**Hand-over note: hand strapping tensioner for steel strap**

I spent Tuesday with a packing contractor who straps crated machinery and steel bundles in open yards. They want a hand-held tensioner that pulls flat steel strap tight round a load. A separate sealer, which they already own, crimps the joint beside it. Our dealers would take the same tool, so plan on 3,000 a year.

**The strap.** It is 13 to 19 mm wide and 0.5 to 0.8 mm thick, with two overlapped layers in the tool. It runs from a dispenser and is cut only after sealing. The loop is already round the load, so the tool has to go on from the side and come off the same way once the joint is crimped.

**The work**
- Strap tension of at least 2.5 kN.
- No step should ask more than 250 N of the hand, including taking the tool off tight strap.
- Up to 400 mm of slack to take in, at 20 mm or more per full stroke.
- The strap must stay tight while the hand goes back for the next stroke.
- The tool works on flat faces, outdoors, in damp and dust.

**Size and mass.** One person carries it all day: 3.5 kg at most. It has to fit a 420 mm tool tray.

**Upkeep.** Whatever wears against the strap must be changed in the customer's stores with hand tools. They have no press.

**Money.** We need a factory cost of about €75. Our works is a hand-tool maker with its own machine shop. It has no welding shop, and there is €40,000 for all the tooling.

## Design

**What the strap asks for**

The tension is 2.5 kN and the hand gives at most 250 N, so I need a force ratio of at least 10 before friction. The 400 mm of slack rules out a single long pull, so this is a pumped tool.

My first candidate is a slotted spindle that winds the strap up. The strap is uncut, so the spindle winds in the dispenser's side as well: 800 mm for 400 mm of slack. At 0.8 mm thick, that makes a coil about 31 mm across on a 12 mm spindle. It has to be unwound or cut away before the tool comes off, on every load. I choose a toothed feed wheel instead. It pushes the upper strap forward while a fixed toothed plug holds the lower one. Nothing winds up, so take-up has no limit.

The wheel has a radius of 17.5 mm, and the lever's ring sits 321 mm from the shaft. At 2.5 kN the hand gives 2,500 × 17.5 / 321 = 136 N, or about 155 N with friction as I estimate it. I size the parts for a packer who leans on the ring with the full 250 N. That is 80 Nm on the shaft and 4.6 kN at the wheel's rim.

**Making the strap clamp itself**

The wheel must be pressed down hard. A spring could do it alone, but even if the teeth grip with the whole of the pressing force, it needs 2.5 kN. Lifting the shaft straight up, the opening lever that I have room for gives about 4.5:1, so every opening, even of the empty tool, would take 550 N.

So I hang the shaft in a swinging frame and let the strap do the pressing. The frame's pivot lies 15.3 mm behind the shaft and 28.1 mm above it. The strap pulls the wheel's underside rearward, 45.6 mm below the pivot, and wedges it down with up to 45.6 / 15.3 = 3 times the tension. On the thinnest pair of straps the factor is about 2.7, so overload puts 12 kN on the plug.

The worst case for grip is pumping on thick strap. There the lever's own moment unloads the wedge to about (44 − 17) / 18 = 1.5 times the tension, so the teeth must grip with two thirds of the pressing force. Plain steel friction cannot do that. Wheel and plug therefore get sharp points with edges 0.3 mm long, which dig in. A torsion spring on the pivot supplies the first bite, about 145 N at the wheel.

With no strap in the tool, the frame lands on a set screw that leaves 0.1 mm between the two sets of teeth, so they never strike each other.

**Opening from the side**

Strap enters from the far side, so the base is a C: a thin foot under the strap, an upright on the lever's side, and a lug above that carries the pivot. The lane is 19.5 mm wide, between a guide pin and a toe on the frame's far cheek. Narrow strap is laid against the pin.

I want no second handle for opening. At the bottom of its swing the lever's belly rests on the front corner of the base's grip loop. Squeezing further rocks the lever there and lifts the shaft. The frame swings 11 degrees, the wheel rises to 3.5 mm above the plug, and the toe clears the plug by about 2.7 mm. Two straps are 1.6 mm at most.

**Holding between strokes**

A ratchet of 22 teeth and 40 mm diameter drives the shaft. One holding pawl could let the wheel run back a whole tooth, 5.0 mm of strap. Halving the teeth would cure that, but half-size teeth would carry the same 80 / 0.0195 = 4.1 kN. I use two holding pawls, set half a tooth apart.

Their pin is 8 mm. Held by the near cheek alone it would see 4.1 kN × 16 mm = 66 Nm, or 1,300 MPa. So the frame gets a side plate beyond the ratchet, joined by a shelf. With both ends held, the pin bends with 30 Nm, about 600 MPa.

The drive pawl sits in the lever's fork, with a thumb tail that lifts it out so the lever can drop without adding tension. On the up stroke a horn on the lever's hub meets a block on the frame after 91 degrees.

**Materials and making, at 3,000 a year**

The €75 and the €40,000 settle the big pieces. Forging dies are out of proportion at this volume, and the base's window and open jaws do not suit them anyway. Base and lever are sand cast in ductile iron: simple patterns, draft from the middle plane, and machining stock on the fitting faces. Grey iron would be cheaper still, but the foot's root works in bending at stresses it would not survive. An outside heat treater austempers the base to EN-GJS-900-8 before it is machined, so that its bores keep their size.

With no welding shop, the swing frame is one investment casting in steel, with cheeks, roof, shelf and side plate together. The bores of each axis are reamed in line. The three pawls are investment cast in 42CrMo4, then reamed and hardened.

The shaft is turned from 42CrMo4, with two milled hexagons. The ratchet, in the same steel, is broached and milled. The feed wheel is hobbed from O1 tool steel, and turned vees break its teeth into points. The plug is O1 too, turned and milled. Both are hardened to 60 HRC. A phosphor bronze bush carries the shaft's far end. The headed pins are turned, and springs and lock wire are bent from spring steel.

I buy the dowels, the E-clips and the M5 set screw. Iron and frame are painted; most of the steel parts are blackened.

**Order of assembly**

1. Into the base go the plug and its lock wire from below, then the guide pin and set screw, the frame spring, and the feed wheel.
2. The frame gets its bush, the holding pawls with their springs, then their pin and clip.
3. The frame slides on from the front, and the pivot pin and clip follow.
4. The lever, with drive pawl and ratchet in its fork, hooks in under the holding pawls.
5. The shaft passes through everything from the far side, and one clip holds it.

Every step of the shaft is smaller toward the lever's side, so it also draws out again through the bush.

**Check against the brief**

- **Strap 13 to 19 mm wide, two layers of 0.5 to 0.8 mm:** met. The lane is 19.5 mm wide, and the tightest entry is about 2.7 mm.
- **On and off from the side:** met for loose strap: the open tool leaves about 2.7 mm for 1.6 mm of strap. Coming off tight strap needs the trip described below.
- **2.5 kN:** the lever reaches it with about 155 N. Whether the teeth grip well enough is worked out only, and is to be tested on strap.
- **250 N at any step:** met for pumping and for opening the empty tool, which takes some 15 to 20 N. **Missed for release.** Freeing strap that is still at 2.5 kN takes an estimated 350 to 500 N on the ring, and that comes at the end of every fully tightened strap. Halving it would put the fulcrum about 40 mm from the shaft, where the drive pawl sits. So the frame needs a sprung trip that lifts the holding pawls once the lever has their load: after crimping, the packer eases the wheel back with about 155 N until the joint holds the strap. Loaded pawls must resist it, which is to be tested.
- **400 mm of slack, 20 mm a stroke:** met. Five teeth give 25 mm, also on thick strap, where the swing drops to 89 degrees.
- **Stays tight between strokes:** missed on stiff loads. The pawls hold, but up to about 2.9 mm of strap can run back before one catches. A 4 m loop of the heaviest strap stretches only 2,500 × 4,000 / (19 × 0.8 × 206,000) = 3.2 mm at full tension, so on a stiff load the packer must end his last stroke just after a click. Before release the ratchet must therefore catch in finer steps, and be wider to take more holding pawls side by side: smaller teeth would be too weak.
- **3.5 kg:** met as drawn, at 3.08 kg. The trip and the wider ratchet must stay within the other 0.42 kg.
- **420 mm tray:** met, at about 380 mm with the lever down.
- **Flat faces:** met. The base's sole is milled to one plane, and nothing reaches below it.
- **Damp and dust:** paint, blackening and oil; to be tested.
- **Wear parts without a press:** met for the toothed parts. The wheel comes free when the shaft is drawn; the plug unscrews once its wire is out. The guide pin, which the strap's edge rubs, is a press fit and has to be punched out with the head off. The toe rubs the other edge and is one piece with the frame, so spare frames must come with the bush already pressed in.
- **€75 and €40,000:** not costed. Sand-cast iron, one-piece castings and bought clips and dowels serve them, but both sums have to be added up from quotes before release.

At 250 N on the ring I estimate 280 to 370 MPa at the foot's root. Plain EN-GJS-600-3 yields at about 370 MPa, and a broken foot would let tight strap fly. That is why the base is austempered: it is dearer to machine, but has 600 / 370 = 1.6 in hand against yield.

Two places have little reserve. At the same 250 N a ratchet gullet may yield locally, so the wider ratchet must also give each holding pawl more than today's 5.55 mm of tooth width. The up stop is the other: a brisk stroke can meet it with 105 to 165 N, near the fatigue limit of the horn's and block's roots, and 250 N there would yield both locally. So horn and block need thicker roots with larger radii, sized for 250 N, and I will cycle that stop on the first samples.

The model that follows does not yet show the trip or the wider ratchet with its added pawls. Still to be worked out are the trip's shape and spring, the number of pawls, and the room for them all in the frame and the lever's fork. Please order no tools until the model has both, and the stronger up stop: they hold up its release.

design.py (build123d, millimetres) builds the pieces and their assembly, and ends with product, the parts list, where each made piece names the folder of its shop programs. Its other words: bodies: what moves as one, the first standing still; joins: how the copies of a body hold; joints: a tree, each at 0 in the pose drawn; after: joints that move first; holds_by: the pair that keeps a setting, or hand, or load; flexible: thin and springy; stops: copies that meet at the end of a range; followers: pushed along until they touch; springs: their two ends; order: each copy with the way it comes from, and how far; show: about six seconds of the product at work; yearly: how many are made in a year; spec: the ratings, loads, sizes and flows of such a product; turn: leaves its place by turning; tolerances: datums, sizes and fits that matter, by piece. Part 1 of 2:

FILE: design.py
"""Feed-wheel tensioner for steel strap 13 to 19 wide and 0.5 to 0.8 thick."""
from collections import namedtuple
from math import asin, cos, degrees, radians, sin, tan

from build123d import *


def polar(radius, angle):
    return Vector(radius * cos(radians(angle)), radius * sin(radians(angle)))


def turned(point, angle):
    return Vector(point).rotate(Axis.Z, angle)


# Outlines are seen from the lever's side, as (x, height) or (x, height, corner radius). Pairs named _Y run across the tool.
# Axes, measured from the shaft. The frame is drawn square and sits tilted.
SHAFT_HEIGHT, FRAME_TILT = 28, 14
FRAME_PIVOT, FRAME_PIN, DRIVE_PIN = Vector(-8, 31), Vector(22, -16.5), Vector(-32, 12)
PIVOT, HOLDING_PIN = turned(FRAME_PIVOT, FRAME_TILT), turned(FRAME_PIN, FRAME_TILT)
OPEN_ANGLE, LEVER_SWING, SQUEEZE_SWING, THUMB_SWING = 11, 91, 4.7, 8.7
PIVOT_D, PIN_D, END_D, JOURNAL_D, FAR_JOURNAL_D = 10, 8, 11, 16, 20
RUNNING, PRESS, HEX_PLAY, SIDE_PLAY, TOUCH, EDGE = 0.04, 0.03, 0.1, 0.5, 0.02, 0.5
DRAFT, SAND_STOCK, CAST_ROOT = 1.2, 2, 2  # base (EN-GJS-900-8) and lever (EN-GJS-600-3) are sand cast, parted at y = 0

# Widths
FORK_HALF, HUB_HALF, SLOT_HALF, RATCHET_HALF = 11.5, 12.5, 6, 5.75
PLATE_Y, NEAR_CHEEK_Y, FAR_CHEEK_Y = (-17, -13), (13, 20), (54, 61)
UPRIGHT_Y, WHEEL_Y, BUSH_Y = (21.5, 33), (35.5, 52), (52.5, 61)
STRAP_Y = (FAR_CHEEK_Y[0] - 19.5, FAR_CHEEK_Y[0])  # strap up to 19 (3/4 inch) runs between the guide pin and the far cheek's toe
BOSS_Y = (NEAR_CHEEK_Y[1] + SIDE_PLAY, FAR_CHEEK_Y[0] - SIDE_PLAY)

# Lever
HUB_R, ARM_EDGE, WEB_EDGE = 15.5, 2.5, 1.5
RING_AT, RING_R, RING_BORE, RING_RIM, RING_FLATTEN = Vector(-316, 57), 26.5, 34.5, 2, 0.8
NECK_R, NECK_LENGTH, NECK_FLARE, NECK_HALF, NECK_RUN_OUT = 9.3, 40, 42, 7.5, (88, 19)
BELLY_OFFSET = 31.5  # the belly slopes at 45 degrees, this far from the shaft
BELLY = -BELLY_OFFSET * 2 ** 0.5
LEVER_SIDE = [(-296, 67), (-296, 48.7), (BELLY - 32, 32, 12), (BELLY + 8, -8, 8), (0, -8), (0, 10), (-61, 61, 14)]
LEVER_PLAN = [(-296, NECK_HALF), (-62, FORK_HALF), (0, FORK_HALF)]
WEB_HALF, COVE_R, RECESS_RAMP = 3.5, 6, (-282, -240)
RECESS = [(-290, 61), (-290, 0), (-60, 0), (-61.5, 55.5, 22)]
SLOT_CUTTER_D, SLOT_PLUNGES = 125, (Vector(21, 25), Vector(-4.5, -29))  # the second makes room for the drive pawl's eye
# A horn on the far hub lands on a block of the frame before the fork can reach the holding pawls.
HORN_ANGLE, HORN_R, RELIEF_R, RELIEF_WIDTH, RELIEF_END = -29, 19.3, 12.5, 4, -148
HORN = [(0, -SAND_STOCK, 0), (HORN_R, -SAND_STOCK, 1), (18, 7, 3), (8, 12.5, 0), (0, 12.5, 0)]  # stays below the pawls' noses
BLOCK_R, BLOCK_ARC, BLOCK_Y, BLOCK_ROOT = (14, 20), 27, SLOT_HALF + 2 * SIDE_PLAY, 2
RELIEF_CHAMFER = BLOCK_ROOT - SIDE_PLAY  # hub and horn clear the block's rounded root

# Base
SOLE = -SAND_STOCK  # as cast
LOOP_HALF, LOOP_EDGE, LOOP_REAR, LOOP_FRONT, LOOP_TOP, BAR_TOP, BAR_END = 10.5, 2.5, -203, -52, 45.5, 11.5, -7.5
FULCRUM_R = (LOOP_FRONT + LOOP_TOP - SHAFT_HEIGHT - BELLY + TOUCH) / (2 - 2 ** 0.5)  # the lever's belly lies on this corner
BAR = [(LOOP_FRONT, BAR_TOP, 8), (-25, BAR_TOP, 20), (BAR_END, 6.5, 3), (BAR_END, SOLE)]
LOOP = [(LOOP_REAR, SOLE), (LOOP_REAR, 43, 17), (-135, LOOP_TOP, 600), (LOOP_FRONT, LOOP_TOP, FULCRUM_R), *BAR]
WINDOW = [(-193, 6.3, 3), (-193, 34, 7), (-135, 36, 600), (-61, 36, 8), (-61, 6.3, 5)]
BAR_RELIEF = [(-27, -LOOP_HALF, 12), (BAR_END + 1, 1.5), (BAR_END + 1, -20), (-40, -20), (-40, -LOOP_HALF)]
HEEL_Y, HEEL_LIP = (-7.5, 37), 3.5
HEEL_SIDE = [(-199, SOLE), (-199, 13.5, 2), (-174, 13.5, 2), (-164, 6), (-150, 6), (-150, SOLE)]
HEEL_PLAN = [(-200, HEEL_Y[0]), (-200, HEEL_Y[1]), (-181, HEEL_Y[1], 3), (-166, 17, 20), (-150, 9), (-150, HEEL_Y[0])]
CRANK_X, CRANK_Y, CRANK_TOP = (-58, -48), 7.5, 30
BACK_SLOPE, BACK_OFFSET, BUTTRESS = 25, 13.6, Vector(-32, 48)  # the pocket for the frame spring
NOSE_X, NOSE_TOP, OPENING_D, PAD_D, PAD_Y = 33, 35, 25, 31, WHEEL_Y[0] - SIDE_PLAY
SPIGOT_R, JAW_ROOT, STRAP_ROOM = 9, 3, 22
UPRIGHT = [(LOOP_FRONT, SOLE), (LOOP_FRONT, 34, 12), (-18, 71, 11.5), (17, 55, 8), (21, NOSE_TOP, 3), (NOSE_X, NOSE_TOP, 2), (NOSE_X, SOLE)]
HOOD = [(12, 75), (8.5, 51, 3.5), (-1, 51, 19), (-19.5, 38.5, 19), (-19.5, STRAP_ROOM, 4)]  # the lug's underside, round the feed wheel
FOOT_TOP, FOOT_RIM, FOOT_FLAT, FOOT_Y, FOOT_R = 9.4, 2.5, (-25, 19), (53, 68), 6  # the top is milled 1 below the plug's teeth, and runs on under the guide pin
FOOT_CREST = FOOT_TOP + SAND_STOCK  # as cast
LANE_WALL, LANE_HEIGHT = UPRIGHT_Y[1] - 0.5, 10.5  # the strap lane's root is set back into the upright, clear of the strap
TOE_ROOM_AT, TOE_ROOM_D, TOE_RAMP, TOE_LAND = Vector(11.5, 12), 12, 30, 0.2
PLUG_AT, PLUG_D, PLUG_PITCH = Vector(1.5, 44), 18, 1  # M18 x 1: half a turn sets its height by 0.5
GAP_SCREW_AT, GAP_SCREW_D, GAP_SCREW_LENGTH, KEY_HOLE_D, KEY_HOLE_DEPTH = Vector(27.5, sum(UPRIGHT_Y) / 2), 5, 16, 5.5, 21
GUIDE_AT, GUIDE_D, GUIDE_LENGTH = Vector(21, 11.5), 4, 12
LOCK_WIRE, LOCK_KNEE, LOCK_BEND, LOCK_LEG, LOCK_SPLAY, LOCK_GRIP = 1.6, Vector(13, 1.3), 3, 6, 8, 0.4  # its tips are drawn into the holes' walls by the grip
LOCK_HOLE_D, LOCK_GROOVE = 3, 2.6
LOCK_TIP = LOCK_KNEE + polar(LOCK_LEG, 90 - LOCK_SPLAY)
LOCK_HOLE_X = LOCK_TIP.X + LOCK_WIRE / 2 - LOCK_GRIP - LOCK_HOLE_D / 2

# Swing frame, of cast steel GE300: roof, two cheeks, and a side plate that is cast on by a shelf under the ratchet
NOSE_R, EAR_R, ROOF, FRAME_EDGE, SHELF_ROOT = 9.5, 13.5, 5.5, 1.2, 2
FRAME_FRONT, FRAME_BOTTOM = FRAME_PIN.X + NOSE_R, FRAME_PIN.Y - NOSE_R
FRAME_REAR, FRAME_TOP = FRAME_PIVOT.X - EAR_R, FRAME_PIVOT.Y + EAR_R
ROOF_REAR, ROOF_END, NOTCH_WIDTH, SHELF_REAR, SHELF_TOP = 8.5, 4, 5, -8, -21
BROW = [(FRAME_FRONT, 22, 8), (15, FRAME_TOP, 6)]
EAR = [(FRAME_REAR, FRAME_TOP, EAR_R), (FRAME_REAR, 28, EAR_R)]
NEAR_CHEEK = [*BROW, *EAR, (-22, -12.5, 6), (-11.5, -18, 3), (-11.5, FRAME_BOTTOM, 2), (FRAME_FRONT, FRAME_BOTTOM, NOSE_R)]
TOE = [(0, -17, 6), (6.5, -24.3, 2.5)]  # stands beside both straps while the wheel is on them, and lifts clear with it
FAR_CHEEK = [*BROW, *EAR, (-15, -10, 12), *TOE, (FRAME_FRONT, ROOF_END)]
ROOF_INSIDE = [(ROOF_REAR, FRAME_TOP - ROOF), (12, FRAME_TOP - ROOF, 3), (FRAME_FRONT - ROOF, 20, 4),
               (FRAME_FRONT - ROOF, ROOF_END + ROOF * tan(radians(FRAME_TILT)))]
GAP_SCREW_TIP = SHAFT_HEIGHT + turned((FRAME_FRONT, ROOF_END), FRAME_TILT).Y
PLATE_REAR, PLATE_TOP, PLATE_NOSE = -12, 13, FRAME_PIN.X + 9
PLATE = [(PLATE_REAR, FRAME_BOTTOM, 2.5), (PLATE_NOSE, FRAME_BOTTOM, NOSE_R), (PLATE_NOSE, -12.5, NOSE_R),
         (7.5, PLATE_TOP, 10), (PLATE_REAR, PLATE_TOP, 4)]

# Shaft, pins and bush. Clips are DIN 6799: (groove diameter, outside diameter, thickness)
LARGE_CLIP, SMALL_CLIP, CLIP_PLAY, GROOVE_PLAY = (8, 16, 1), (6, 12, 0.7), 0.6, 0.05
SHAFT_END, PIN_END, CENTRE_HOLE = -20.5, -19.7, 3
RATCHET_HEX, WHEEL_HEX, SHAFT_NECK_D = 13, 18, 17.8  # every step passes the bush, so the shaft draws out to change the wheel
BUSH_D, BUSH_PRESS, BUSH_BORE = 24, 0.05, FAR_JOURNAL_D + 0.04  # pressing closes the bore to the journal's size
PIVOT_HEAD_D, PIVOT_HEAD_Y, PIVOT_END, HEAD_SEAT_D = 12, (NEAR_CHEEK_Y[0] + CLIP_PLAY, 15.6), 64.5, 12.5  # the lever passes over the head
PIN_HEAD_D, PIN_HEAD_Y, PIN_SEAT_D = 10.5, (18.5, NEAR_CHEEK_Y[1]), 11
DOWEL_LENGTH = 24

# Ratchet and pawls
RATCHET_R, RATCHET_TEETH, GULLET_R, FACE_LENGTH, RAMP, HOOK = 20, 22, 1.3, 1, 36, 6
TOOTH_PITCH, FACE_ANGLE = 360 / RATCHET_TEETH, 19  # one tooth's tip is drawn at this angle; the hook of its face draws a loaded pawl in
LONG_SEAT, SHORT_SEAT = 18.5, 10  # where a face meets each holding pawl, half a tooth apart
OVERRUN = 3.5  # a full stroke turns a face so far past the long pawl; strap under the wheel takes up to 2 degrees of that
DRIVE_SEAT = LONG_SEAT + OVERRUN + 180
LONG_LIFT, SHORT_LIFT, DRIVE_LIFT = 0.4, 9.4, 6.2  # how far the teeth, as drawn, hold the pawls off their seats
PAWL_R, PAWL_BORE, NOSE_WEDGE, ROOT_R = 7, 8.2, 42, 0.6
LONG_PAWL_Y, SHORT_PAWL_Y = (-12.7, -0.2), (0.2, 12.7)
PAWL_SLOT = (2.4, 7.4)  # from the lever's middle plane
PAWL_HEAD, PAWL_THROAT, SHORT_BY = [(1, 22, 2), (4.5, 19.5, 2)], -4, 2.7
TAIL = [(4.5, 9), (13.5, 40, 1.5), (11, 43.5, 2), (6.5, 40.5, 2), (-4.3, 9)]
PAWL_HEEL = [(-20, -1.5, 3), (-7, -12.3, 12)]  # meets the slot's back when the thumb lifts the pawl
DRIVE_EYE_R, DRIVE_BLEND = 1.5 * PIN_D, 4  # the drive pawl's eye lies inside the fork
DRIVE_RECESS, DRIVE_BAND = 4.5, 7  # room for the spring

# Feed wheel and gripper plug. Their teeth are 60 degree chisels with no land, so short that the frame spring alone sinks them into the strap.
TOOTH_FLANK, TOOTH_EDGE = 30, 0.3
WHEEL_R, WHEEL_TEETH, WHEEL_ROWS, WHEEL_MODULE = 17.5, 66, 11, 0.5
WHEEL_TOOTH, WHEEL_TOOTH_BASE = 2.25 * WHEEL_MODULE, 1.2
EMPTY_GAP, PLUG_BOTTOM, PLUG_SLOT = 0.1, 0.3, 1.7
PLUG_FACE_D, PLUG_CONE = 13, 25  # the cone rises from under the foot's top and leads the strap on to the teeth
PLUG_HEIGHT, PLUG_HEAD = SHAFT_HEIGHT - WHEEL_R - EMPTY_GAP - PLUG_BOTTOM, (PLUG_D - PLUG_FACE_D) / 2 * tan(radians(PLUG_CONE))
PLUG_GROOVE, PLUG_GROOVES = 0.9, (16, 10)  # their width; how many run across the strap and along it

# Torsion springs, of wire EN 10270-1 DH, stress relieved after coiling.
# The wire enters and leaves the coil at these headings; fitting winds it up by the preload, in degrees.
Spring = namedtuple("Spring", "wire radius pitch turns enters leaves first_leg last_leg preload overhang", defaults=[0])
FRAME_SPRING = Spring(2.8, 11.2, 2.9, 3, 28, 67, 20, 22, 45)
HOLDING_SPRING = Spring(1.2, 5, 1.3, 2, 230, 265, 24, 11.5, 30, 12)  # its tip stands out at the nose
DRIVE_SPRING = Spring(1.2, 5, 1.3, 2, 210, 190, 10, 16.5, 32)  # its last leg bears on the slot's back


def outline(corners, mode=Mode.ADD):
    """A polygon with rounded corners, in the open sketch."""
    corners = [tuple(c) for c in corners]
    face = Face(Wire.make_polygon([c[:2] for c in corners]))
    for x, y, *radius in corners:
        if any(radius):
            face = face.fillet_2d(radius[0], [face.vertices().sort_by_distance((x, y, 0))[0]])
    add(face, mode=mode)


def corner(point, radius=0):
    return point.X, point.Y, radius


def side(y):
    """The sketch plane at y; it extrudes toward the lever's side."""
    return Plane.XZ.offset(-y)


def width(span):
    return span[1] - span[0]


def bore(at, diameter, span):
    """A hole across the tool, in the open part."""
    with BuildPart() as hole:
        with BuildSketch(side(span[1])), Locations(at):
            Circle(diameter / 2)
        extrude(amount=width(span))
    add(hole.part, mode=Mode.SUBTRACT)


def inside_edges(part, *planes):
    """The hollow edges that lie at these y."""
    return [e for e in part.edges() if any(abs((e @ 0).Y - y) + abs((e @ 1).Y - y) < 0.001 for y in planes) and e.is_interior]


def pocket(corners, floor, depth, root):
    """A cast pocket with draft and a rounded root, in the open part. Its floor lies at this y; a positive depth opens toward the lever's side."""
    with BuildPart() as room:
        with BuildSketch(side(floor - depth)):
            outline(corners)
            offset(amount=abs(depth) * tan(radians(DRAFT)), kind=Kind.INTERSECTION)
        extrude(amount=-depth, taper=DRAFT)
        fillet(room.faces().filter_by(Axis.Y).sort_by(SortBy.AREA)[0].edges(), root)
    add(room.part, mode=Mode.SUBTRACT)


def spring_face(spring, heading, along):
    """A point of the face that a spring's leg bears on, from the coil's centre."""
    return polar(spring.radius + spring.wire / 2 + TOUCH, heading - 90) + polar(along, heading)


def back_height(x):
    return SHAFT_HEIGHT + PIVOT.Y - BACK_OFFSET / cos(radians(BACK_SLOPE)) + (x - PIVOT.X) * tan(radians(BACK_SLOPE))


BASE_PIVOT = PIVOT + (0, SHAFT_HEIGHT)
LIFT = PIVOT - turned(PIVOT, OPEN_ANGLE)  # the shaft's way from shut to open, where it meets the opening's rim
OPENING_AT = LIFT - LIFT.normalized() * ((OPENING_D - SHAFT_NECK_D) / 2 - TOUCH) + (0, SHAFT_HEIGHT)


def base_casting():
    with BuildPart() as base:
        with BuildSketch(Plane.XZ):
            outline(LOOP)
        extrude(amount=LOOP_HALF, both=True, taper=DRAFT)
        with BuildPart(mode=Mode.SUBTRACT):
            with BuildSketch(side(LOOP_HALF)):
                outline(WINDOW)
            extrude(amount=LOOP_HALF, taper=DRAFT)
            mirror(about=Plane.XZ)
        fillet([e for f in base.faces().filter_by(Axis.Y) for e in f.edges() if e.center().Z > 1], LOOP_EDGE)
        with BuildSketch():
            outline(BAR_RELIEF)
        extrude(amount=BAR_TOP + 1, both=True, mode=Mode.SUBTRACT)

        with BuildPart():  # rear foot
            for y in HEEL_Y:
                with BuildSketch(Plane.XZ):
                    outline(HEEL_SIDE)
                extrude(amount=-y, taper=DRAFT)
            with BuildSketch():
                outline(HEEL_PLAN)
            extrude(amount=LOOP_TOP, both=True, mode=Mode.INTERSECT)

        with BuildPart():  # upright, with the strap foot and the pivot lug as its two jaws
            for y in UPRIGHT_Y[0], FOOT_Y[1]:
                with BuildSketch(side(UPRIGHT_Y[1])):
                    outline(UPRIGHT)
                extrude(amount=UPRIGHT_Y[1] - y, taper=DRAFT)
            rear, front = LOOP_FRONT - 5, NOSE_X + 5
            pocket([(rear, STRAP_ROOM), (rear, FOOT_RIM - 1), *[(x, FOOT_CREST, 10) for x in FOOT_FLAT], (front, FOOT_RIM - 1), (front, HOOD[0][1]), *HOOD],
                   UPRIGHT_Y[1], UPRIGHT_Y[1] - FOOT_Y[1], JAW_ROOT)
            with BuildSketch(Plane.YZ):  # the lug's end, and the foot's thin edge that slides under the strap
                outline([(BOSS_Y[1] + SAND_STOCK, 80), (BOSS_Y[1] + SAND_STOCK, FOOT_CREST), (FOOT_Y[0], FOOT_CREST), (FOOT_Y[1], FOOT_RIM), (FOOT_Y[1], 80)])
            extrude(amount=-rear, both=True, mode=Mode.SUBTRACT)
            with BuildSketch():
                outline([(LOOP_FRONT - 1, 0), (LOOP_FRONT + 1, FOOT_Y[1], FOOT_R), (NOSE_X - 1, FOOT_Y[1], FOOT_R), (NOSE_X + 1.5, 0)])
            extrude(amount=80, both=True, mode=Mode.INTERSECT)
            half = (FRAME_SPRING.leaves - BACK_SLOPE) / 2  # the lug holds on both sides of the spring's pocket
            bend = BASE_PIVOT + polar(BACK_OFFSET / cos(radians(half)), BACK_SLOPE + half - 90)
            mouth = bend + polar(40, FRAME_SPRING.leaves - 5)
            pocket([(rear, BUTTRESS.Y), corner(BUTTRESS, 3), (BUTTRESS.X, back_height(BUTTRESS.X), 2.5), corner(bend, BACK_OFFSET), mouth, (rear, mouth.Y)],
                   UPRIGHT_Y[1], width(UPRIGHT_Y) + 1, CAST_ROOT)

        with BuildSketch(side(CRANK_Y)):  # crank from the loop to the upright
            outline([(CRANK_X[0], SOLE), *[(x, CRANK_TOP, 3) for x in CRANK_X], (CRANK_X[1], BAR_TOP, 4), *BAR[1:]])
        extrude(amount=CRANK_Y - UPRIGHT_Y[1], taper=DRAFT)
        fillet(inside_edges(base.part, UPRIGHT_Y[0]), CAST_ROOT)
        with BuildSketch(side(UPRIGHT_Y[1])), Locations(BASE_PIVOT):  # spigot for the frame spring
            Circle(SPIGOT_R)
        extrude(amount=UPRIGHT_Y[1] - BOSS_Y[0] + SAND_STOCK, taper=DRAFT)
        fillet(base.edges(Select.LAST).filter_by(GeomType.CIRCLE).sort_by(Axis.Y)[-1], CAST_ROOT)
        with BuildSketch(side(UPRIGHT_Y[1])), Locations(OPENING_AT):  # thrust pad for the wheel
            Circle(PAD_D / 2 + PAD_Y - UPRIGHT_Y[1])
        extrude(amount=UPRIGHT_Y[1] - PAD_Y - SAND_STOCK, taper=45)
    return base.part


def make_base():
    with BuildPart() as base:
        add(base_casting())
        split(bisect_by=Plane.XY)
        with Locations((LOOP_REAR, STRAP_Y[0], 0)):  # the strap runs under the rear foot's tip
            Box(50, 20, HEEL_LIP, align=Align.MIN, mode=Mode.SUBTRACT)
        with Locations((LOOP_FRONT, BOSS_Y[1], STRAP_ROOM - 1)):
            Box(80, 5, 60, align=Align.MIN, mode=Mode.SUBTRACT)
        with BuildSketch(Plane.YZ), Locations((LANE_WALL, FOOT_TOP)):  # strap lane
            RectangleRounded(FOOT_Y[1] - LANE_WALL, LANE_HEIGHT, JAW_ROOT, align=Align.MIN)
        extrude(amount=5 - CRANK_X[0], both=True, mode=Mode.SUBTRACT)
        with BuildSketch(side(FOOT_Y[1])):  # room for the far cheek's toe
            SlotCenterPoint(TOE_ROOM_AT + (NOSE_X, 0), TOE_ROOM_AT, TOE_ROOM_D)
        extrude(amount=FOOT_Y[1] - BOSS_Y[1], mode=Mode.SUBTRACT)
        with BuildSketch(side(BOSS_Y[1])):  # ramp that leads the strap from that room up on to the lane
            SlotCenterPoint(TOE_ROOM_AT + (NOSE_X, 0), TOE_ROOM_AT, TOE_ROOM_D - 2 * TOE_LAND)
        extrude(amount=TOE_ROOM_D / 2, taper=TOE_RAMP, mode=Mode.SUBTRACT)
        bore(BASE_PIVOT, 2 * SPIGOT_R, (LOOP_HALF, BOSS_Y[0]))
        bore(OPENING_AT, PAD_D + 1, (PAD_Y, BOSS_Y[1]))
        bore(OPENING_AT, OPENING_D, BOSS_Y)
        bore(BASE_PIVOT, PIVOT_D, BOSS_Y)
        bore(GUIDE_AT, GUIDE_D - PRESS, BOSS_Y)
        with BuildSketch(), Locations(PLUG_AT):
            Circle(PLUG_D / 2)
            with GridLocations(2 * LOCK_HOLE_X, 0, 2, 1):
                Circle(LOCK_HOLE_D / 2)
        extrude(amount=FOOT_TOP + 1, mode=Mode.SUBTRACT)
        with BuildSketch(), Locations(PLUG_AT):
            SlotCenterToCenter(2 * LOCK_HOLE_X, LOCK_HOLE_D)
        extrude(amount=LOCK_GROOVE, mode=Mode.SUBTRACT)
        with Locations(Pos(GAP_SCREW_AT) * Rot(180, 0, 0)):
            CounterBoreHole(GAP_SCREW_D / 2, KEY_HOLE_D / 2, KEY_HOLE_DEPTH, NOSE_TOP)
    return base.part

def flank_edges(arm, way):
    """The edges along both sides of the arm's top (1) or underside (-1)."""
    faces = [f for f in arm.faces() if f.normal_at().Z * way > 0.5 and any(abs(v.Y) < 0.001 for v in f.vertices())]
    return [e for f in faces for e in f.edges() if all(abs(v.Y) > 1 for v in e.vertices())]

def lever_casting():
    with BuildPart() as envelope:  # a flattened ball and its neck, which widens until the arm's flat faces take over
        with BuildSketch():
            with BuildLine():
                ball = CenterArc((0, 0), RING_R, 180, NECK_FLARE - 180)
                Spline(ball @ 1, (NECK_LENGTH, NECK_R), tangents=(ball % 1, (1, 0)))
                TangentArc((NECK_LENGTH, NECK_R), NECK_RUN_OUT, tangent=(1, 0))
                Polyline(NECK_RUN_OUT, (200, 90), (350, 90), (350, 0), ball @ 0)
            make_face()
        revolve(axis=Axis.X)
        scale(by=(1, RING_FLATTEN, 1), about=(0, 0, 0))

    with BuildPart() as recess:  # leaves a T section
        with BuildSketch(side(-HUB_HALF)):
            outline(RECESS)
        extrude(amount=WEB_HALF - HUB_HALF, taper=2 * DRAFT)
        fillet([e for e in recess.faces().sort_by(Axis.Y)[-1].edges() if e.center().Z > 1 and e.center().X > RECESS_RAMP[0]], COVE_R)
        with BuildSketch():
            outline([(RECESS_RAMP[0], -NECK_HALF - 1), (RECESS_RAMP[1], 0.5 - WEB_HALF), (RING_AT.X, 0), (RING_AT.X, -20), (RECESS_RAMP[0], -20)])
        extrude(amount=100, mode=Mode.SUBTRACT)

    with BuildPart() as lever:
        with BuildSketch(Plane.XZ):
            outline(LEVER_SIDE)
        extrude(amount=HUB_HALF, both=True, taper=DRAFT)
        with BuildSketch():
            outline(LEVER_PLAN + [(x, -y) for x, y in LEVER_PLAN[::-1]])
        extrude(amount=100, both=True, mode=Mode.INTERSECT)
        fillet(flank_edges(lever, 1), ARM_EDGE)
        add([recess.part, recess.part.mirror(Plane.XZ)], mode=Mode.SUBTRACT)
        fillet(flank_edges(lever, -1), WEB_EDGE)
        with Locations((RING_AT.X, 0, RING_AT.Y)):
            Box(2 * NECK_LENGTH - 2, 3 * RING_R, 3 * RING_R)
        add(Pos(RING_AT.X, 0, RING_AT.Y) * envelope.part, mode=Mode.INTERSECT)
        with BuildSketch(Plane.XY.offset(RING_AT.Y)):
            mouth = RING_BORE / 2 + RING_R * tan(radians(2 * DRAFT))
            outline([(RING_AT.X + x, y) for x, y in ((0, RING_R), (mouth, RING_R), (RING_BORE / 2, 0), (mouth, -RING_R), (0, -RING_R))])
        revolve(axis=Axis((RING_AT.X, 0, RING_AT.Y), (0, 1, 0)), mode=Mode.SUBTRACT)
        fillet([e for e in lever.edges(Select.LAST) if e.geom_type != GeomType.LINE and abs(e.center().Y) > 5], RING_RIM)
        with BuildSketch(Plane.XZ):
            Circle(HUB_R)
        extrude(amount=HUB_HALF + SAND_STOCK, both=True, taper=DRAFT)
        fillet([e for e in inside_edges(lever.part, -FORK_HALF, FORK_HALF) if e.geom_type == GeomType.CIRCLE and e.arc_center.X > -1], CAST_ROOT)
        with BuildSketch(Plane.XZ):
            outline([corner(turned((x, y), HORN_ANGLE), r) for x, y, r in HORN])
        extrude(amount=-HUB_HALF - SAND_STOCK, taper=DRAFT)
    return lever.part


def make_lever():
    with BuildPart() as lever:
        add(lever_casting())
        for span in (HUB_HALF, 2 * HUB_HALF), (-2 * HUB_HALF, -HUB_HALF):
            bore((0, 0), 3 * HUB_R, span)
        for centre in SLOT_PLUNGES:
            bore(centre, SLOT_CUTTER_D, (-SLOT_HALF, SLOT_HALF))
        with BuildSketch(side(HUB_HALF)) as relief:  # relief in which the frame's block runs
            middle = RELIEF_R + RELIEF_WIDTH / 2
            start = HORN_ANGLE - degrees(asin(RELIEF_WIDTH / 2 / middle))
            outline([(0, 0), *[polar(2 * HUB_R, a) for a in (RELIEF_END, -90, start)]])
            Circle(RELIEF_R + RELIEF_WIDTH, mode=Mode.INTERSECT)
            Circle(RELIEF_R, mode=Mode.SUBTRACT)
            with Locations(polar(middle, start), polar(middle, RELIEF_END)):
                Circle(RELIEF_WIDTH / 2)
            with Locations(Pos(polar(middle, start)) * Rot(0, 0, HORN_ANGLE)):
                Rectangle(HORN_R, RELIEF_WIDTH, align=(Align.MIN, Align.CENTER))
        extrude(amount=HUB_HALF - SLOT_HALF, mode=Mode.SUBTRACT)
        chamfer([e for e in lever.edges(Select.LAST) if relief.sketch.distance_to(e @ 0.5) < 0.001], RELIEF_CHAMFER)
        bore((0, 0), END_D, (-HUB_HALF, 0))
        bore((0, 0), JOURNAL_D, (0, HUB_HALF))
        bore(DRIVE_PIN, PIN_D - PRESS, (-HUB_HALF, HUB_HALF))
    return lever.part


NOTCH = [FRAME_PIVOT + spring_face(FRAME_SPRING, FRAME_SPRING.leaves - FRAME_TILT, s) for s in (5, 30)] + [(0, FRAME_TOP + 5)]


def frame_casting():
    with BuildPart() as frame:
        for cheek, span in (PLATE, PLATE_Y), (NEAR_CHEEK, NEAR_CHEEK_Y), (FAR_CHEEK, FAR_CHEEK_Y):
            with BuildSketch(side(span[1])):
                outline(cheek)
            extrude(amount=width(span))
        with BuildSketch(side(FAR_CHEEK_Y[0])):
            outline([(FRAME_FRONT, ROOF_END), *BROW, (ROOF_REAR, FRAME_TOP), *ROOF_INSIDE])
        extrude(amount=FAR_CHEEK_Y[0] - NEAR_CHEEK_Y[1])
        with BuildSketch(side(NEAR_CHEEK_Y[0])):  # shelf: carries the side plate and anchors the holding springs
            heading = HOLDING_SPRING.leaves - FRAME_TILT
            seat = FRAME_PIN + spring_face(HOLDING_SPRING, heading, 0)
            top, bottom = (seat.X + (z - seat.Y) / tan(radians(heading)) for z in (SHELF_TOP, FRAME_BOTTOM))
            outline([(SHELF_REAR, FRAME_BOTTOM), (SHELF_REAR, SHELF_TOP, 2), (top, SHELF_TOP, 2), (bottom, FRAME_BOTTOM)])
        extrude(amount=NEAR_CHEEK_Y[0] - PLATE_Y[1])
        fillet(inside_edges(frame.part, PLATE_Y[1], NEAR_CHEEK_Y[0]), SHELF_ROOT)
        flanks = frame.faces().filter_by(Axis.Y).sort_by(Axis.Y)
        fillet([*flanks[0].edges(), *flanks[-1].edges(), flanks[2].edges().sort_by(Axis.Z)[-1]], FRAME_EDGE)
        fillet([e for e in inside_edges(frame.part, NEAR_CHEEK_Y[1], FAR_CHEEK_Y[0]) if ROOF_END + 2 < e.center().Z and e.center().X > ROOF_REAR + 0.1], FRAME_EDGE)

        with BuildSketch(side(NEAR_CHEEK_Y[1] + NOTCH_WIDTH)):  # notch for the frame spring's leg
            outline(NOTCH)
        extrude(amount=NOTCH_WIDTH, mode=Mode.SUBTRACT)

        with BuildSketch(side(NEAR_CHEEK_Y[0])):  # block that ends the lever's up stroke
            face = HORN_ANGLE - LEVER_SWING - FRAME_TILT - degrees(TOUCH / HORN_R)
            outline([corner(polar(r, a), 0.8) for a, radii in ((face, BLOCK_R), (face - BLOCK_ARC, BLOCK_R[::-1])) for r in radii])
        extrude(amount=NEAR_CHEEK_Y[0] - BLOCK_Y)
        fillet(inside_edges(frame.part, NEAR_CHEEK_Y[0]), BLOCK_ROOT)
    return frame.part


def make_frame():
    with BuildPart() as frame:
        add(frame_casting())
        bore((0, 0), END_D, PLATE_Y)
        bore((0, 0), JOURNAL_D, NEAR_CHEEK_Y)
        bore((0, 0), BUSH_D, FAR_CHEEK_Y)
        bore(FRAME_PIN, PIN_D, (PLATE_Y[0], NEAR_CHEEK_Y[1]))
        bore(FRAME_PIN, PIN_SEAT_D, PIN_HEAD_Y)
        bore(FRAME_PIVOT, PIVOT_D, (NEAR_CHEEK_Y[0], FAR_CHEEK_Y[1]))
        bore(FRAME_PIVOT, HEAD_SEAT_D, (NEAR_CHEEK_Y[0], PIVOT_HEAD_Y[1]))
    return frame.part


# Turned pieces lie along z, which is y in the tool. Their profiles are (diameter, z).
def near_groove(clip):
    return PLATE_Y[0] - CLIP_PLAY - clip[2] - GROOVE_PLAY, PLATE_Y[0] - CLIP_PLAY


def step(diameter, start, end, first=0, last=0):
    """One diameter of a profile, with a chamfer at its first or last edge."""
    return [(diameter - 2 * first, start), *[(diameter, start + first)] * bool(first),
            *[(diameter, end - last)] * bool(last), (diameter - 2 * last, end)]


SHAFT_GROOVE, PIN_GROOVE = near_groove(LARGE_CLIP), near_groove(SMALL_CLIP)
PIVOT_GROOVE = (FAR_CHEEK_Y[1] + CLIP_PLAY, FAR_CHEEK_Y[1] + CLIP_PLAY + LARGE_CLIP[2] + GROOVE_PLAY)
RATCHET_SEAT, WHEEL_SEAT = (-RATCHET_HALF + 0.2, SLOT_HALF + 0.2), (WHEEL_Y[0] + 0.5, BUSH_Y[0])
SHAFT_PROFILE = [*step(END_D - RUNNING, SHAFT_END, RATCHET_SEAT[0], EDGE),
                 *step(JOURNAL_D - RUNNING, RATCHET_SEAT[0], BOSS_Y[0], 1.5),
                 (SHAFT_NECK_D, BOSS_Y[0]), *step(FAR_JOURNAL_D - RUNNING, WHEEL_SEAT[0], BUSH_Y[1], (FAR_JOURNAL_D - RUNNING - SHAFT_NECK_D) / 2, EDGE)]
PIVOT_PROFILE = [*step(PIVOT_HEAD_D, *PIVOT_HEAD_Y, EDGE), *step(PIVOT_D - RUNNING, PIVOT_HEAD_Y[1], PIVOT_END, 0, EDGE)]
PIN_PROFILE = [*step(PIN_D - RUNNING, PIN_END, PIN_HEAD_Y[0], EDGE), *step(PIN_HEAD_D, *PIN_HEAD_Y, 0, EDGE)]
BUSH_PROFILE = step(BUSH_D + BUSH_PRESS, *BUSH_Y, EDGE)
PLUG_PROFILE = [*step(PLUG_D, 0, PLUG_HEIGHT - PLUG_HEAD, PLUG_PITCH), (PLUG_FACE_D, PLUG_HEIGHT)]


def turned_body(profile, groove=None, clip=None):
    with BuildPart() as body:
        with BuildSketch(Plane.XZ):
            outline([(0, profile[0][1]), *[(d / 2, z) for d, z in profile], (0, profile[-1][1])])
            if groove:
                with Locations((clip[0] / 2, groove[0])):
                    Rectangle(clip[0], width(groove), align=Align.MIN, mode=Mode.SUBTRACT)
        revolve(axis=Axis.Z)
    return body.part


def make_shaft():
    with BuildPart() as shaft:
        add(turned_body(SHAFT_PROFILE, SHAFT_GROOVE, LARGE_CLIP))
        for flats, seat in (RATCHET_HEX, RATCHET_SEAT), (WHEEL_HEX, WHEEL_SEAT):
            with BuildSketch(Plane.XY.offset(seat[0])):
                Circle(FAR_JOURNAL_D)
                RegularPolygon((flats - HEX_PLAY) / 2, 6, major_radius=False, mode=Mode.SUBTRACT)
            extrude(amount=width(seat), mode=Mode.SUBTRACT)
        with Locations((0, 0, SHAFT_END)):
            Cone(CENTRE_HOLE / 2, 0, CENTRE_HOLE / 2, align=(Align.CENTER, Align.CENTER, Align.MIN), mode=Mode.SUBTRACT)
    return shaft.part


def make_pivot_pin():
    return turned_body(PIVOT_PROFILE, PIVOT_GROOVE, LARGE_CLIP)


def make_holding_pin():
    return turned_body(PIN_PROFILE, PIN_GROOVE, SMALL_CLIP)


def make_bush():
    with BuildPart() as bush:
        add(turned_body(BUSH_PROFILE))
        with Locations(Pos(0, 0, BUSH_Y[0]) * Rot(180, 0, 0)):
            CounterSinkHole(BUSH_BORE / 2, BUSH_BORE / 2 + EDGE, counter_sink_angle=90)
    return bush.part


ROW_PITCH = width(WHEEL_Y) / WHEEL_ROWS
ROW_GROOVES, ROW_DEPTH = [WHEEL_Y[0] + k * ROW_PITCH for k in range(WHEEL_ROWS + 1)], (ROW_PITCH - TOOTH_EDGE) / 2  # square vees
PLUG_PITCHES, PLUG_TOOTH = (PLUG_GROOVE, PLUG_GROOVE + TOOTH_EDGE), PLUG_GROOVE / 2 / tan(radians(TOOTH_FLANK))


def make_feed_wheel():
    with BuildPart() as wheel:
        with BuildSketch(Plane.XY.offset(WHEEL_Y[0])):
            heel = Vector(WHEEL_R - WHEEL_TOOTH, WHEEL_TOOTH_BASE / 2)
            outline([turned(p, k * 360 / WHEEL_TEETH) for k in range(WHEEL_TEETH) for p in ((heel.X, -heel.Y), (WHEEL_R, 0), heel)])
            RegularPolygon(WHEEL_HEX / 2, 6, major_radius=False, mode=Mode.SUBTRACT)
        extrude(amount=width(WHEEL_Y))
        with BuildSketch(Plane.XZ), Locations([(WHEEL_R - ROW_DEPTH, z) for z in ROW_GROOVES]):
            Polygon((0, 0), polar(1.5 * ROW_DEPTH, -45), polar(1.5 * ROW_DEPTH, 45), align=None)
        revolve(axis=Axis.Z, mode=Mode.SUBTRACT)
    return wheel.part


def make_gripper_plug():
    with BuildPart() as plug:
        add(turned_body(PLUG_PROFILE))
        for plane, pitch, count in zip((Plane.XZ, Plane.YZ), PLUG_PITCHES, PLUG_GROOVES):
            with BuildSketch(plane), Locations((0, PLUG_HEIGHT - PLUG_TOOTH)), GridLocations(pitch, 0, count, 1):
                Polygon((0, 0), *[polar(1.2 * PLUG_GROOVE, 90 + a) for a in (-TOOTH_FLANK, TOOTH_FLANK)], align=None)
            extrude(amount=PLUG_D, both=True, mode=Mode.SUBTRACT)
        Box(2 * PLUG_D, PLUG_SLOT, 2 * (LOCK_GROOVE - PLUG_BOTTOM), mode=Mode.SUBTRACT)
    return plug.part


def tooth_face(along):
    """A point on the line of a tooth's face, so far out from its tip."""
    return Vector(RATCHET_R, 0) + polar(along, -HOOK)


def ratchet_outline():
    """Each tooth: the top of its ramp, the gullet and the tip of its face."""
    root = tooth_face(-FACE_LENGTH - GULLET_R / tan(radians(90 - RAMP - HOOK) / 2))
    land = polar(RATCHET_R, degrees(asin(turned(root, 90 - RAMP).Y / RATCHET_R)) + RAMP - 90)
    tooth = [(land, 0), (root, GULLET_R), ((RATCHET_R, 0), 0)]
    return [corner(turned(p, FACE_ANGLE + k * TOOTH_PITCH), r) for k in range(RATCHET_TEETH) for p, r in tooth]


def make_ratchet():
    with BuildPart() as ratchet:
        with BuildSketch():
            outline(ratchet_outline())
            RegularPolygon(RATCHET_HEX / 2, 6, major_radius=False, mode=Mode.SUBTRACT)
        extrude(amount=RATCHET_HALF, both=True)
    return ratchet.part


def pawl_nose(pin, seat, lift, throat):
    """Three corners of a nose, seen from the pawl's pin. It lies flat on a tooth's face at the seat's angle, and is drawn lifted from there."""
    radius = GULLET_R - TOUCH
    point = tooth_face(-FACE_LENGTH - radius / tan(radians(NOSE_WEDGE / 2)))
    corners = (tooth_face(2), 2), (point, radius), (point + polar(throat, -HOOK - NOSE_WEDGE), 2)
    return [corner(turned(turned(p - (0, TOUCH), seat) - pin, -lift), r) for p, r in corners]


def holding_pawl(span, nose, drop):
    with BuildPart() as pawl:
        with BuildSketch(Plane.XY.offset(-span[1])):
            Circle(PAWL_R)
            outline([corner(polar(PAWL_R, 8)), *[(x, y - drop, r) for x, y, r in PAWL_HEAD[::-1]], *nose, (PAWL_THROAT, 0)])
            Circle(PAWL_BORE / 2, mode=Mode.SUBTRACT)
        extrude(amount=width(span))
        add(pawl_slot(span), mode=Mode.SUBTRACT)
    return pawl.part


def pawl_slot(span, reach=25):
    """Room for the spring, whose leg bears on the slot's sloping roof."""
    root, end = (spring_face(HOLDING_SPRING, HOLDING_SPRING.enters, -s) for s in (4.5, reach))
    with BuildPart() as slot:
        with BuildSketch(Plane.XY.offset(PAWL_SLOT[0] if span[0] < 0 else -PAWL_SLOT[1])):
            outline([end, corner(root, 2), (-reach, root.Y), (-reach, -reach), (end.X, -reach)])
        extrude(amount=width(PAWL_SLOT))
        fillet([e for f in slot.faces().filter_by(Axis.Z) for e in f.edges()], ROOT_R)
    return slot.part


def make_long_pawl():
    return holding_pawl(LONG_PAWL_Y, pawl_nose(HOLDING_PIN, LONG_SEAT, LONG_LIFT, 7), 0)


def make_short_pawl():
    return holding_pawl(SHORT_PAWL_Y, pawl_nose(HOLDING_PIN, SHORT_SEAT, SHORT_LIFT, 6), SHORT_BY)


def make_drive_pawl():
    nose = pawl_nose(DRIVE_PIN, DRIVE_SEAT, DRIVE_LIFT, 10)
    with BuildPart() as pawl:
        with BuildSketch() as profile:
            Circle(DRIVE_EYE_R)
            outline([*PAWL_HEEL, *nose, (11, -3), *TAIL])
            fillet([v for v in profile.vertices() if abs(Vector(v).length - DRIVE_EYE_R) < 0.001 and abs(v.Y) > 1], DRIVE_BLEND)  # roots of heel, nose and tail
            Circle(PAWL_BORE / 2, mode=Mode.SUBTRACT)
        extrude(amount=RATCHET_HALF, both=True)
        with BuildPart(mode=Mode.SUBTRACT) as recess:  # the spring lies here and bears under the tail
            with BuildSketch(Plane.XY.offset(-RATCHET_HALF)):
                front, rear = (spring_face(DRIVE_SPRING, DRIVE_SPRING.enters, s) for s in (-20, -3))
                outline([front, corner(rear, 2), (-20, rear.Y), (-20, -20), corner(polar(DRIVE_BAND, -50), 3), (front.X, 0)])
            extrude(amount=DRIVE_RECESS)
            fillet(recess.faces().sort_by(Axis.Z)[-1].edges(), ROOT_R)
    return pawl.part


def coil_angle(spring):
    return 360 * spring.turns + spring.leaves - spring.enters


def spring_path(spring):
    with BuildLine() as path:
        coil = Helix(spring.pitch, spring.pitch * coil_angle(spring) / 360, spring.radius)
        Line(coil @ 0 - (0, spring.first_leg), coil @ 0)
        Line(coil @ 1, coil @ 1 + polar(spring.last_leg, 90 + coil_angle(spring)))
    return Wire(path.edges()).rotate(Axis.Z, spring.enters - 90)


def bent_wire(path, diameter):
    with BuildPart() as wire:
        with BuildSketch(Plane(path @ 0, z_dir=path % 0)):
            Circle(diameter / 2)
        sweep(path=path)
    return wire.part


def make_frame_spring():
    return bent_wire(spring_path(FRAME_SPRING), FRAME_SPRING.wire)


def make_holding_spring():
    return bent_wire(spring_path(HOLDING_SPRING), HOLDING_SPRING.wire)


def make_drive_spring():
    return bent_wire(spring_path(DRIVE_SPRING), DRIVE_SPRING.wire)


def make_lock_wire():
    with BuildLine(Plane.XZ) as path:
        FilletPolyline([(way * p.X, p.Y) for way, p in ((-1, LOCK_TIP), (-1, LOCK_KNEE), (1, LOCK_KNEE), (1, LOCK_TIP))], radius=LOCK_BEND)
    return bent_wire(path.wire(), LOCK_WIRE)


def make_e_clip(groove, outside, thickness):
    with BuildPart() as clip:
        with BuildSketch():
            Circle(outside / 2)
            Circle(groove / 2, mode=Mode.SUBTRACT)
            Polygon((0, -0.37 * groove), (outside, -0.75 * groove), (outside, 0.75 * groove), (0, 0.37 * groove), align=None, mode=Mode.SUBTRACT)
            with PolarLocations(groove / 2, 2, 115, 260):
                SlotOverall(0.55 * groove, 0.3 * groove, rotation=90, mode=Mode.SUBTRACT)
        extrude(amount=thickness)
    return clip.part


def make_dowel(diameter, length):
    """ISO 8734."""
    with BuildPart() as pin:
        Cylinder(diameter / 2, length, align=(Align.CENTER, Align.CENTER, Align.MIN))
        chamfer(pin.edges().filter_by(GeomType.CIRCLE), 0.06 * diameter)
    return pin.part

def make_gap_screw():
    """ISO 4026."""
    with BuildPart() as screw:
        Cylinder(GAP_SCREW_D / 2, GAP_SCREW_LENGTH, align=(Align.CENTER, Align.CENTER, Align.MAX))
        chamfer(screw.edges().sort_by(Axis.Z)[0], EDGE)
        with BuildSketch():
            RegularPolygon(GAP_SCREW_D / 4, 6, major_radius=False)
        extrude(amount=-3, mode=Mode.SUBTRACT)
    return screw.part


def at(axis=Vector(), y=0):
    return Vector(axis.X, y, axis.Y + SHAFT_HEIGHT)


def facing(axis=Vector(), y=0, turn=0):
    """A flat piece on an axis, with its z toward the lever's side."""
    return Pos(at(axis, y)) * Rot(90, 0, 0) * Rot(0, 0, turn)


def across(axis=Vector(), y=0):
    """A turned piece on an axis."""
    return Pos(at(axis, y)) * Rot(-90, 0, 0)


FRAME_SPRING_AT, DRIVE_SPRING_AT = facing(PIVOT, 30.8), facing(DRIVE_PIN, RATCHET_HALF - 0.75)
HOLDING_SPRINGS_AT = [facing(HOLDING_PIN, y + 1.3) for y in (-sum(PAWL_SLOT) / 2, sum(PAWL_SLOT) / 2)]


def leg_ends(place, spring):
    """Where the two legs bear: at their tips, less what stands out past the seat."""
    path = spring_path(spring)
    first, last = sorted((path @ 0, path @ 1), key=lambda tip: tip.Z)
    return [(place * Pos(end)).position for end in (first + polar(spring.overhang, spring.enters), last)]


if __name__ == "__main__":
    large_clip, holding_spring = make_e_clip(*LARGE_CLIP), make_holding_spring()
    assembly = Compound(children=[
        Location() * make_base(),  # Base-1
        Pos(PLUG_AT + (0, 0, PLUG_BOTTOM)) * make_gripper_plug(),  # Gripper plug-1
        Pos(PLUG_AT) * make_lock_wire(),  # Lock wire-1
        Pos(GUIDE_AT.X, STRAP_Y[0], GUIDE_AT.Y) * Rot(90, 0, 0) * make_dowel(GUIDE_D, GUIDE_LENGTH),  # Guide pin-1
        Pos(GAP_SCREW_AT + (0, 0, GAP_SCREW_TIP - GAP_SCREW_LENGTH)) * Rot(180, 0, 0) * make_gap_screw(),  # Gap screw, thread lock-1
        FRAME_SPRING_AT * make_frame_spring(),  # Frame spring-1
        Pos(at()) * Rot(0, -FRAME_TILT, 0) * make_frame(),  # Swing frame-1
        across(PIVOT) * make_pivot_pin(),  # Pivot pin-1
        across() * make_bush(),  # Bush-1
        across() * make_shaft(),  # Shaft-1
        across() * make_feed_wheel(),  # Feed wheel-1
        facing() * make_ratchet(),  # Ratchet wheel-1
        Pos(at()) * make_lever(),  # Lever-1
        facing(DRIVE_PIN) * make_drive_pawl(),  # Drive pawl-1
        DRIVE_SPRING_AT * make_drive_spring(),  # Drive pawl spring-1
        across(DRIVE_PIN, -DOWEL_LENGTH / 2) * make_dowel(PIN_D, DOWEL_LENGTH),  # Drive pawl pin-1
        across(HOLDING_PIN) * make_holding_pin(),  # Holding pin-1
        facing(HOLDING_PIN) * make_long_pawl(),  # Long holding pawl-1
        facing(HOLDING_PIN) * make_short_pawl(),  # Short holding pawl-1
        *[place * holding_spring for place in HOLDING_SPRINGS_AT],  # Holding pawl spring
        facing(y=SHAFT_GROOVE[1], turn=105) * large_clip,  # Large E-clip-1
        facing(PIVOT, PIVOT_GROOVE[0] + LARGE_CLIP[2], 90) * large_clip,  # Large E-clip-2
        facing(HOLDING_PIN, PIN_GROOVE[1], -50) * make_e_clip(*SMALL_CLIP),  # Small E-clip-1
    ])

BLUE, BLACK, CLOCKWISE, ANTICLOCKWISE = "#0f5ea3 paint", "blackened steel", [0, 1, 0], [0, -1, 0]
NEAR, FAR, FRONT, BELOW = [0, -1, 0], [0, 1, 0], [1, 0, 0], [0, 0, -1]
PAWLS = [("drive pawl", "lever", DRIVE_PIN, [-DRIVE_LIFT, THUMB_SWING], "Drive pawl-1"),
         # The holding pawls have no outer stop; their ranges cover the lift by the teeth
         ("long pawl", "frame", HOLDING_PIN, [-LONG_LIFT, 10], "Long holding pawl-1"),
         ("short pawl", "frame", HOLDING_PIN, [-SHORT_LIFT, 4], "Short holding pawl-1")]
SPRINGS = [("Frame spring-1", FRAME_SPRING_AT, FRAME_SPRING, "base", "frame"),
           ("Drive pawl spring-1", DRIVE_SPRING_AT, DRIVE_SPRING, "drive pawl", "lever"),
           ("Holding pawl spring-1", HOLDING_SPRINGS_AT[0], HOLDING_SPRING, "long pawl", "frame"),
           ("Holding pawl spring-2", HOLDING_SPRINGS_AT[1], HOLDING_SPRING, "short pawl", "frame")]
TAKE_UP = DRIVE_SEAT - 180 - FACE_ANGLE + 1.5  # with the play that the drive pawl needs to drop behind a hooked tooth
STROKE = 5 * TOOTH_PITCH + TAKE_UP

product = {
    "name": "Steel strapping tensioner",
    "yearly": 3000,
    "pieces": {
        "Base": {"folder": "base", "material": "austempered ductile iron EN-GJS-900-8", "finish": "black paint", "threads": [
            {"male": False, "d": PLUG_D, "pitch": PLUG_PITCH, "from": PLUG_AT, "to": PLUG_AT + (0, 0, FOOT_TOP)}]},
        "Lever": {"folder": "lever", "material": "ductile iron", "finish": BLUE},
        "Swing frame": {"folder": "frame", "material": "cast steel", "finish": BLUE},
        "Shaft": {"folder": "shaft", "material": "alloy steel 42CrMo4", "finish": BLACK},
        "Ratchet wheel": {"folder": "ratchet", "material": "alloy steel 42CrMo4", "finish": BLACK},
        "Feed wheel": {"folder": "feed_wheel", "material": "tool steel O1", "finish": BLACK},
        "Gripper plug": {"folder": "gripper_plug", "material": "tool steel O1", "finish": BLACK, "threads": [
            {"male": True, "d": PLUG_D, "pitch": PLUG_PITCH, "from": [0, 0, 0], "to": [0, 0, PLUG_HEIGHT - PLUG_HEAD]}]},
        "Bush": {"folder": "bush", "material": "phosphor bronze", "finish": "bronze"},
        "Pivot pin": {"folder": "pivot_pin", "material": "alloy steel 42CrMo4", "finish": BLACK},
        "Holding pin": {"folder": "holding_pin", "material": "alloy steel 42CrMo4", "finish": BLACK},
        "Drive pawl": {"folder": "drive_pawl", "material": "alloy steel 42CrMo4", "finish": BLACK},
        "Long holding pawl": {"folder": "long_pawl", "material": "alloy steel 42CrMo4", "finish": BLACK},
        "Short holding pawl": {"folder": "short_pawl", "material": "alloy steel 42CrMo4", "finish": BLACK},
        "Frame spring": {"folder": "frame_spring", "material": "spring steel", "finish": BLACK},
        "Drive pawl spring": {"folder": "drive_spring", "material": "spring steel", "finish": BLACK},
        "Holding pawl spring": {"folder": "holding_spring", "material": "spring steel", "finish": BLACK},
        "Lock wire": {"folder": "lock_wire", "material": "spring steel", "finish": BLACK, "flexible": True},
        "Drive pawl pin": {"bought": "hardened dowel pin 8 m6 x 24, steel, ISO 8734", "material": "hardened steel, 55 HRC", "finish": BLACK, "grams": 9.5},
        "Guide pin": {"bought": "hardened dowel pin 4 m6 x 12, steel, ISO 8734", "material": "hardened steel, 55 HRC", "finish": "ground steel", "grams": 1},
        "Gap screw, thread lock": {"bought": "ISO4026 M5x16", "finish": BLACK},
        "Large E-clip": {"bought": "DIN6799 8", "finish": BLACK},
        "Small E-clip": {"bought": "DIN6799 6", "finish": BLACK},
    },
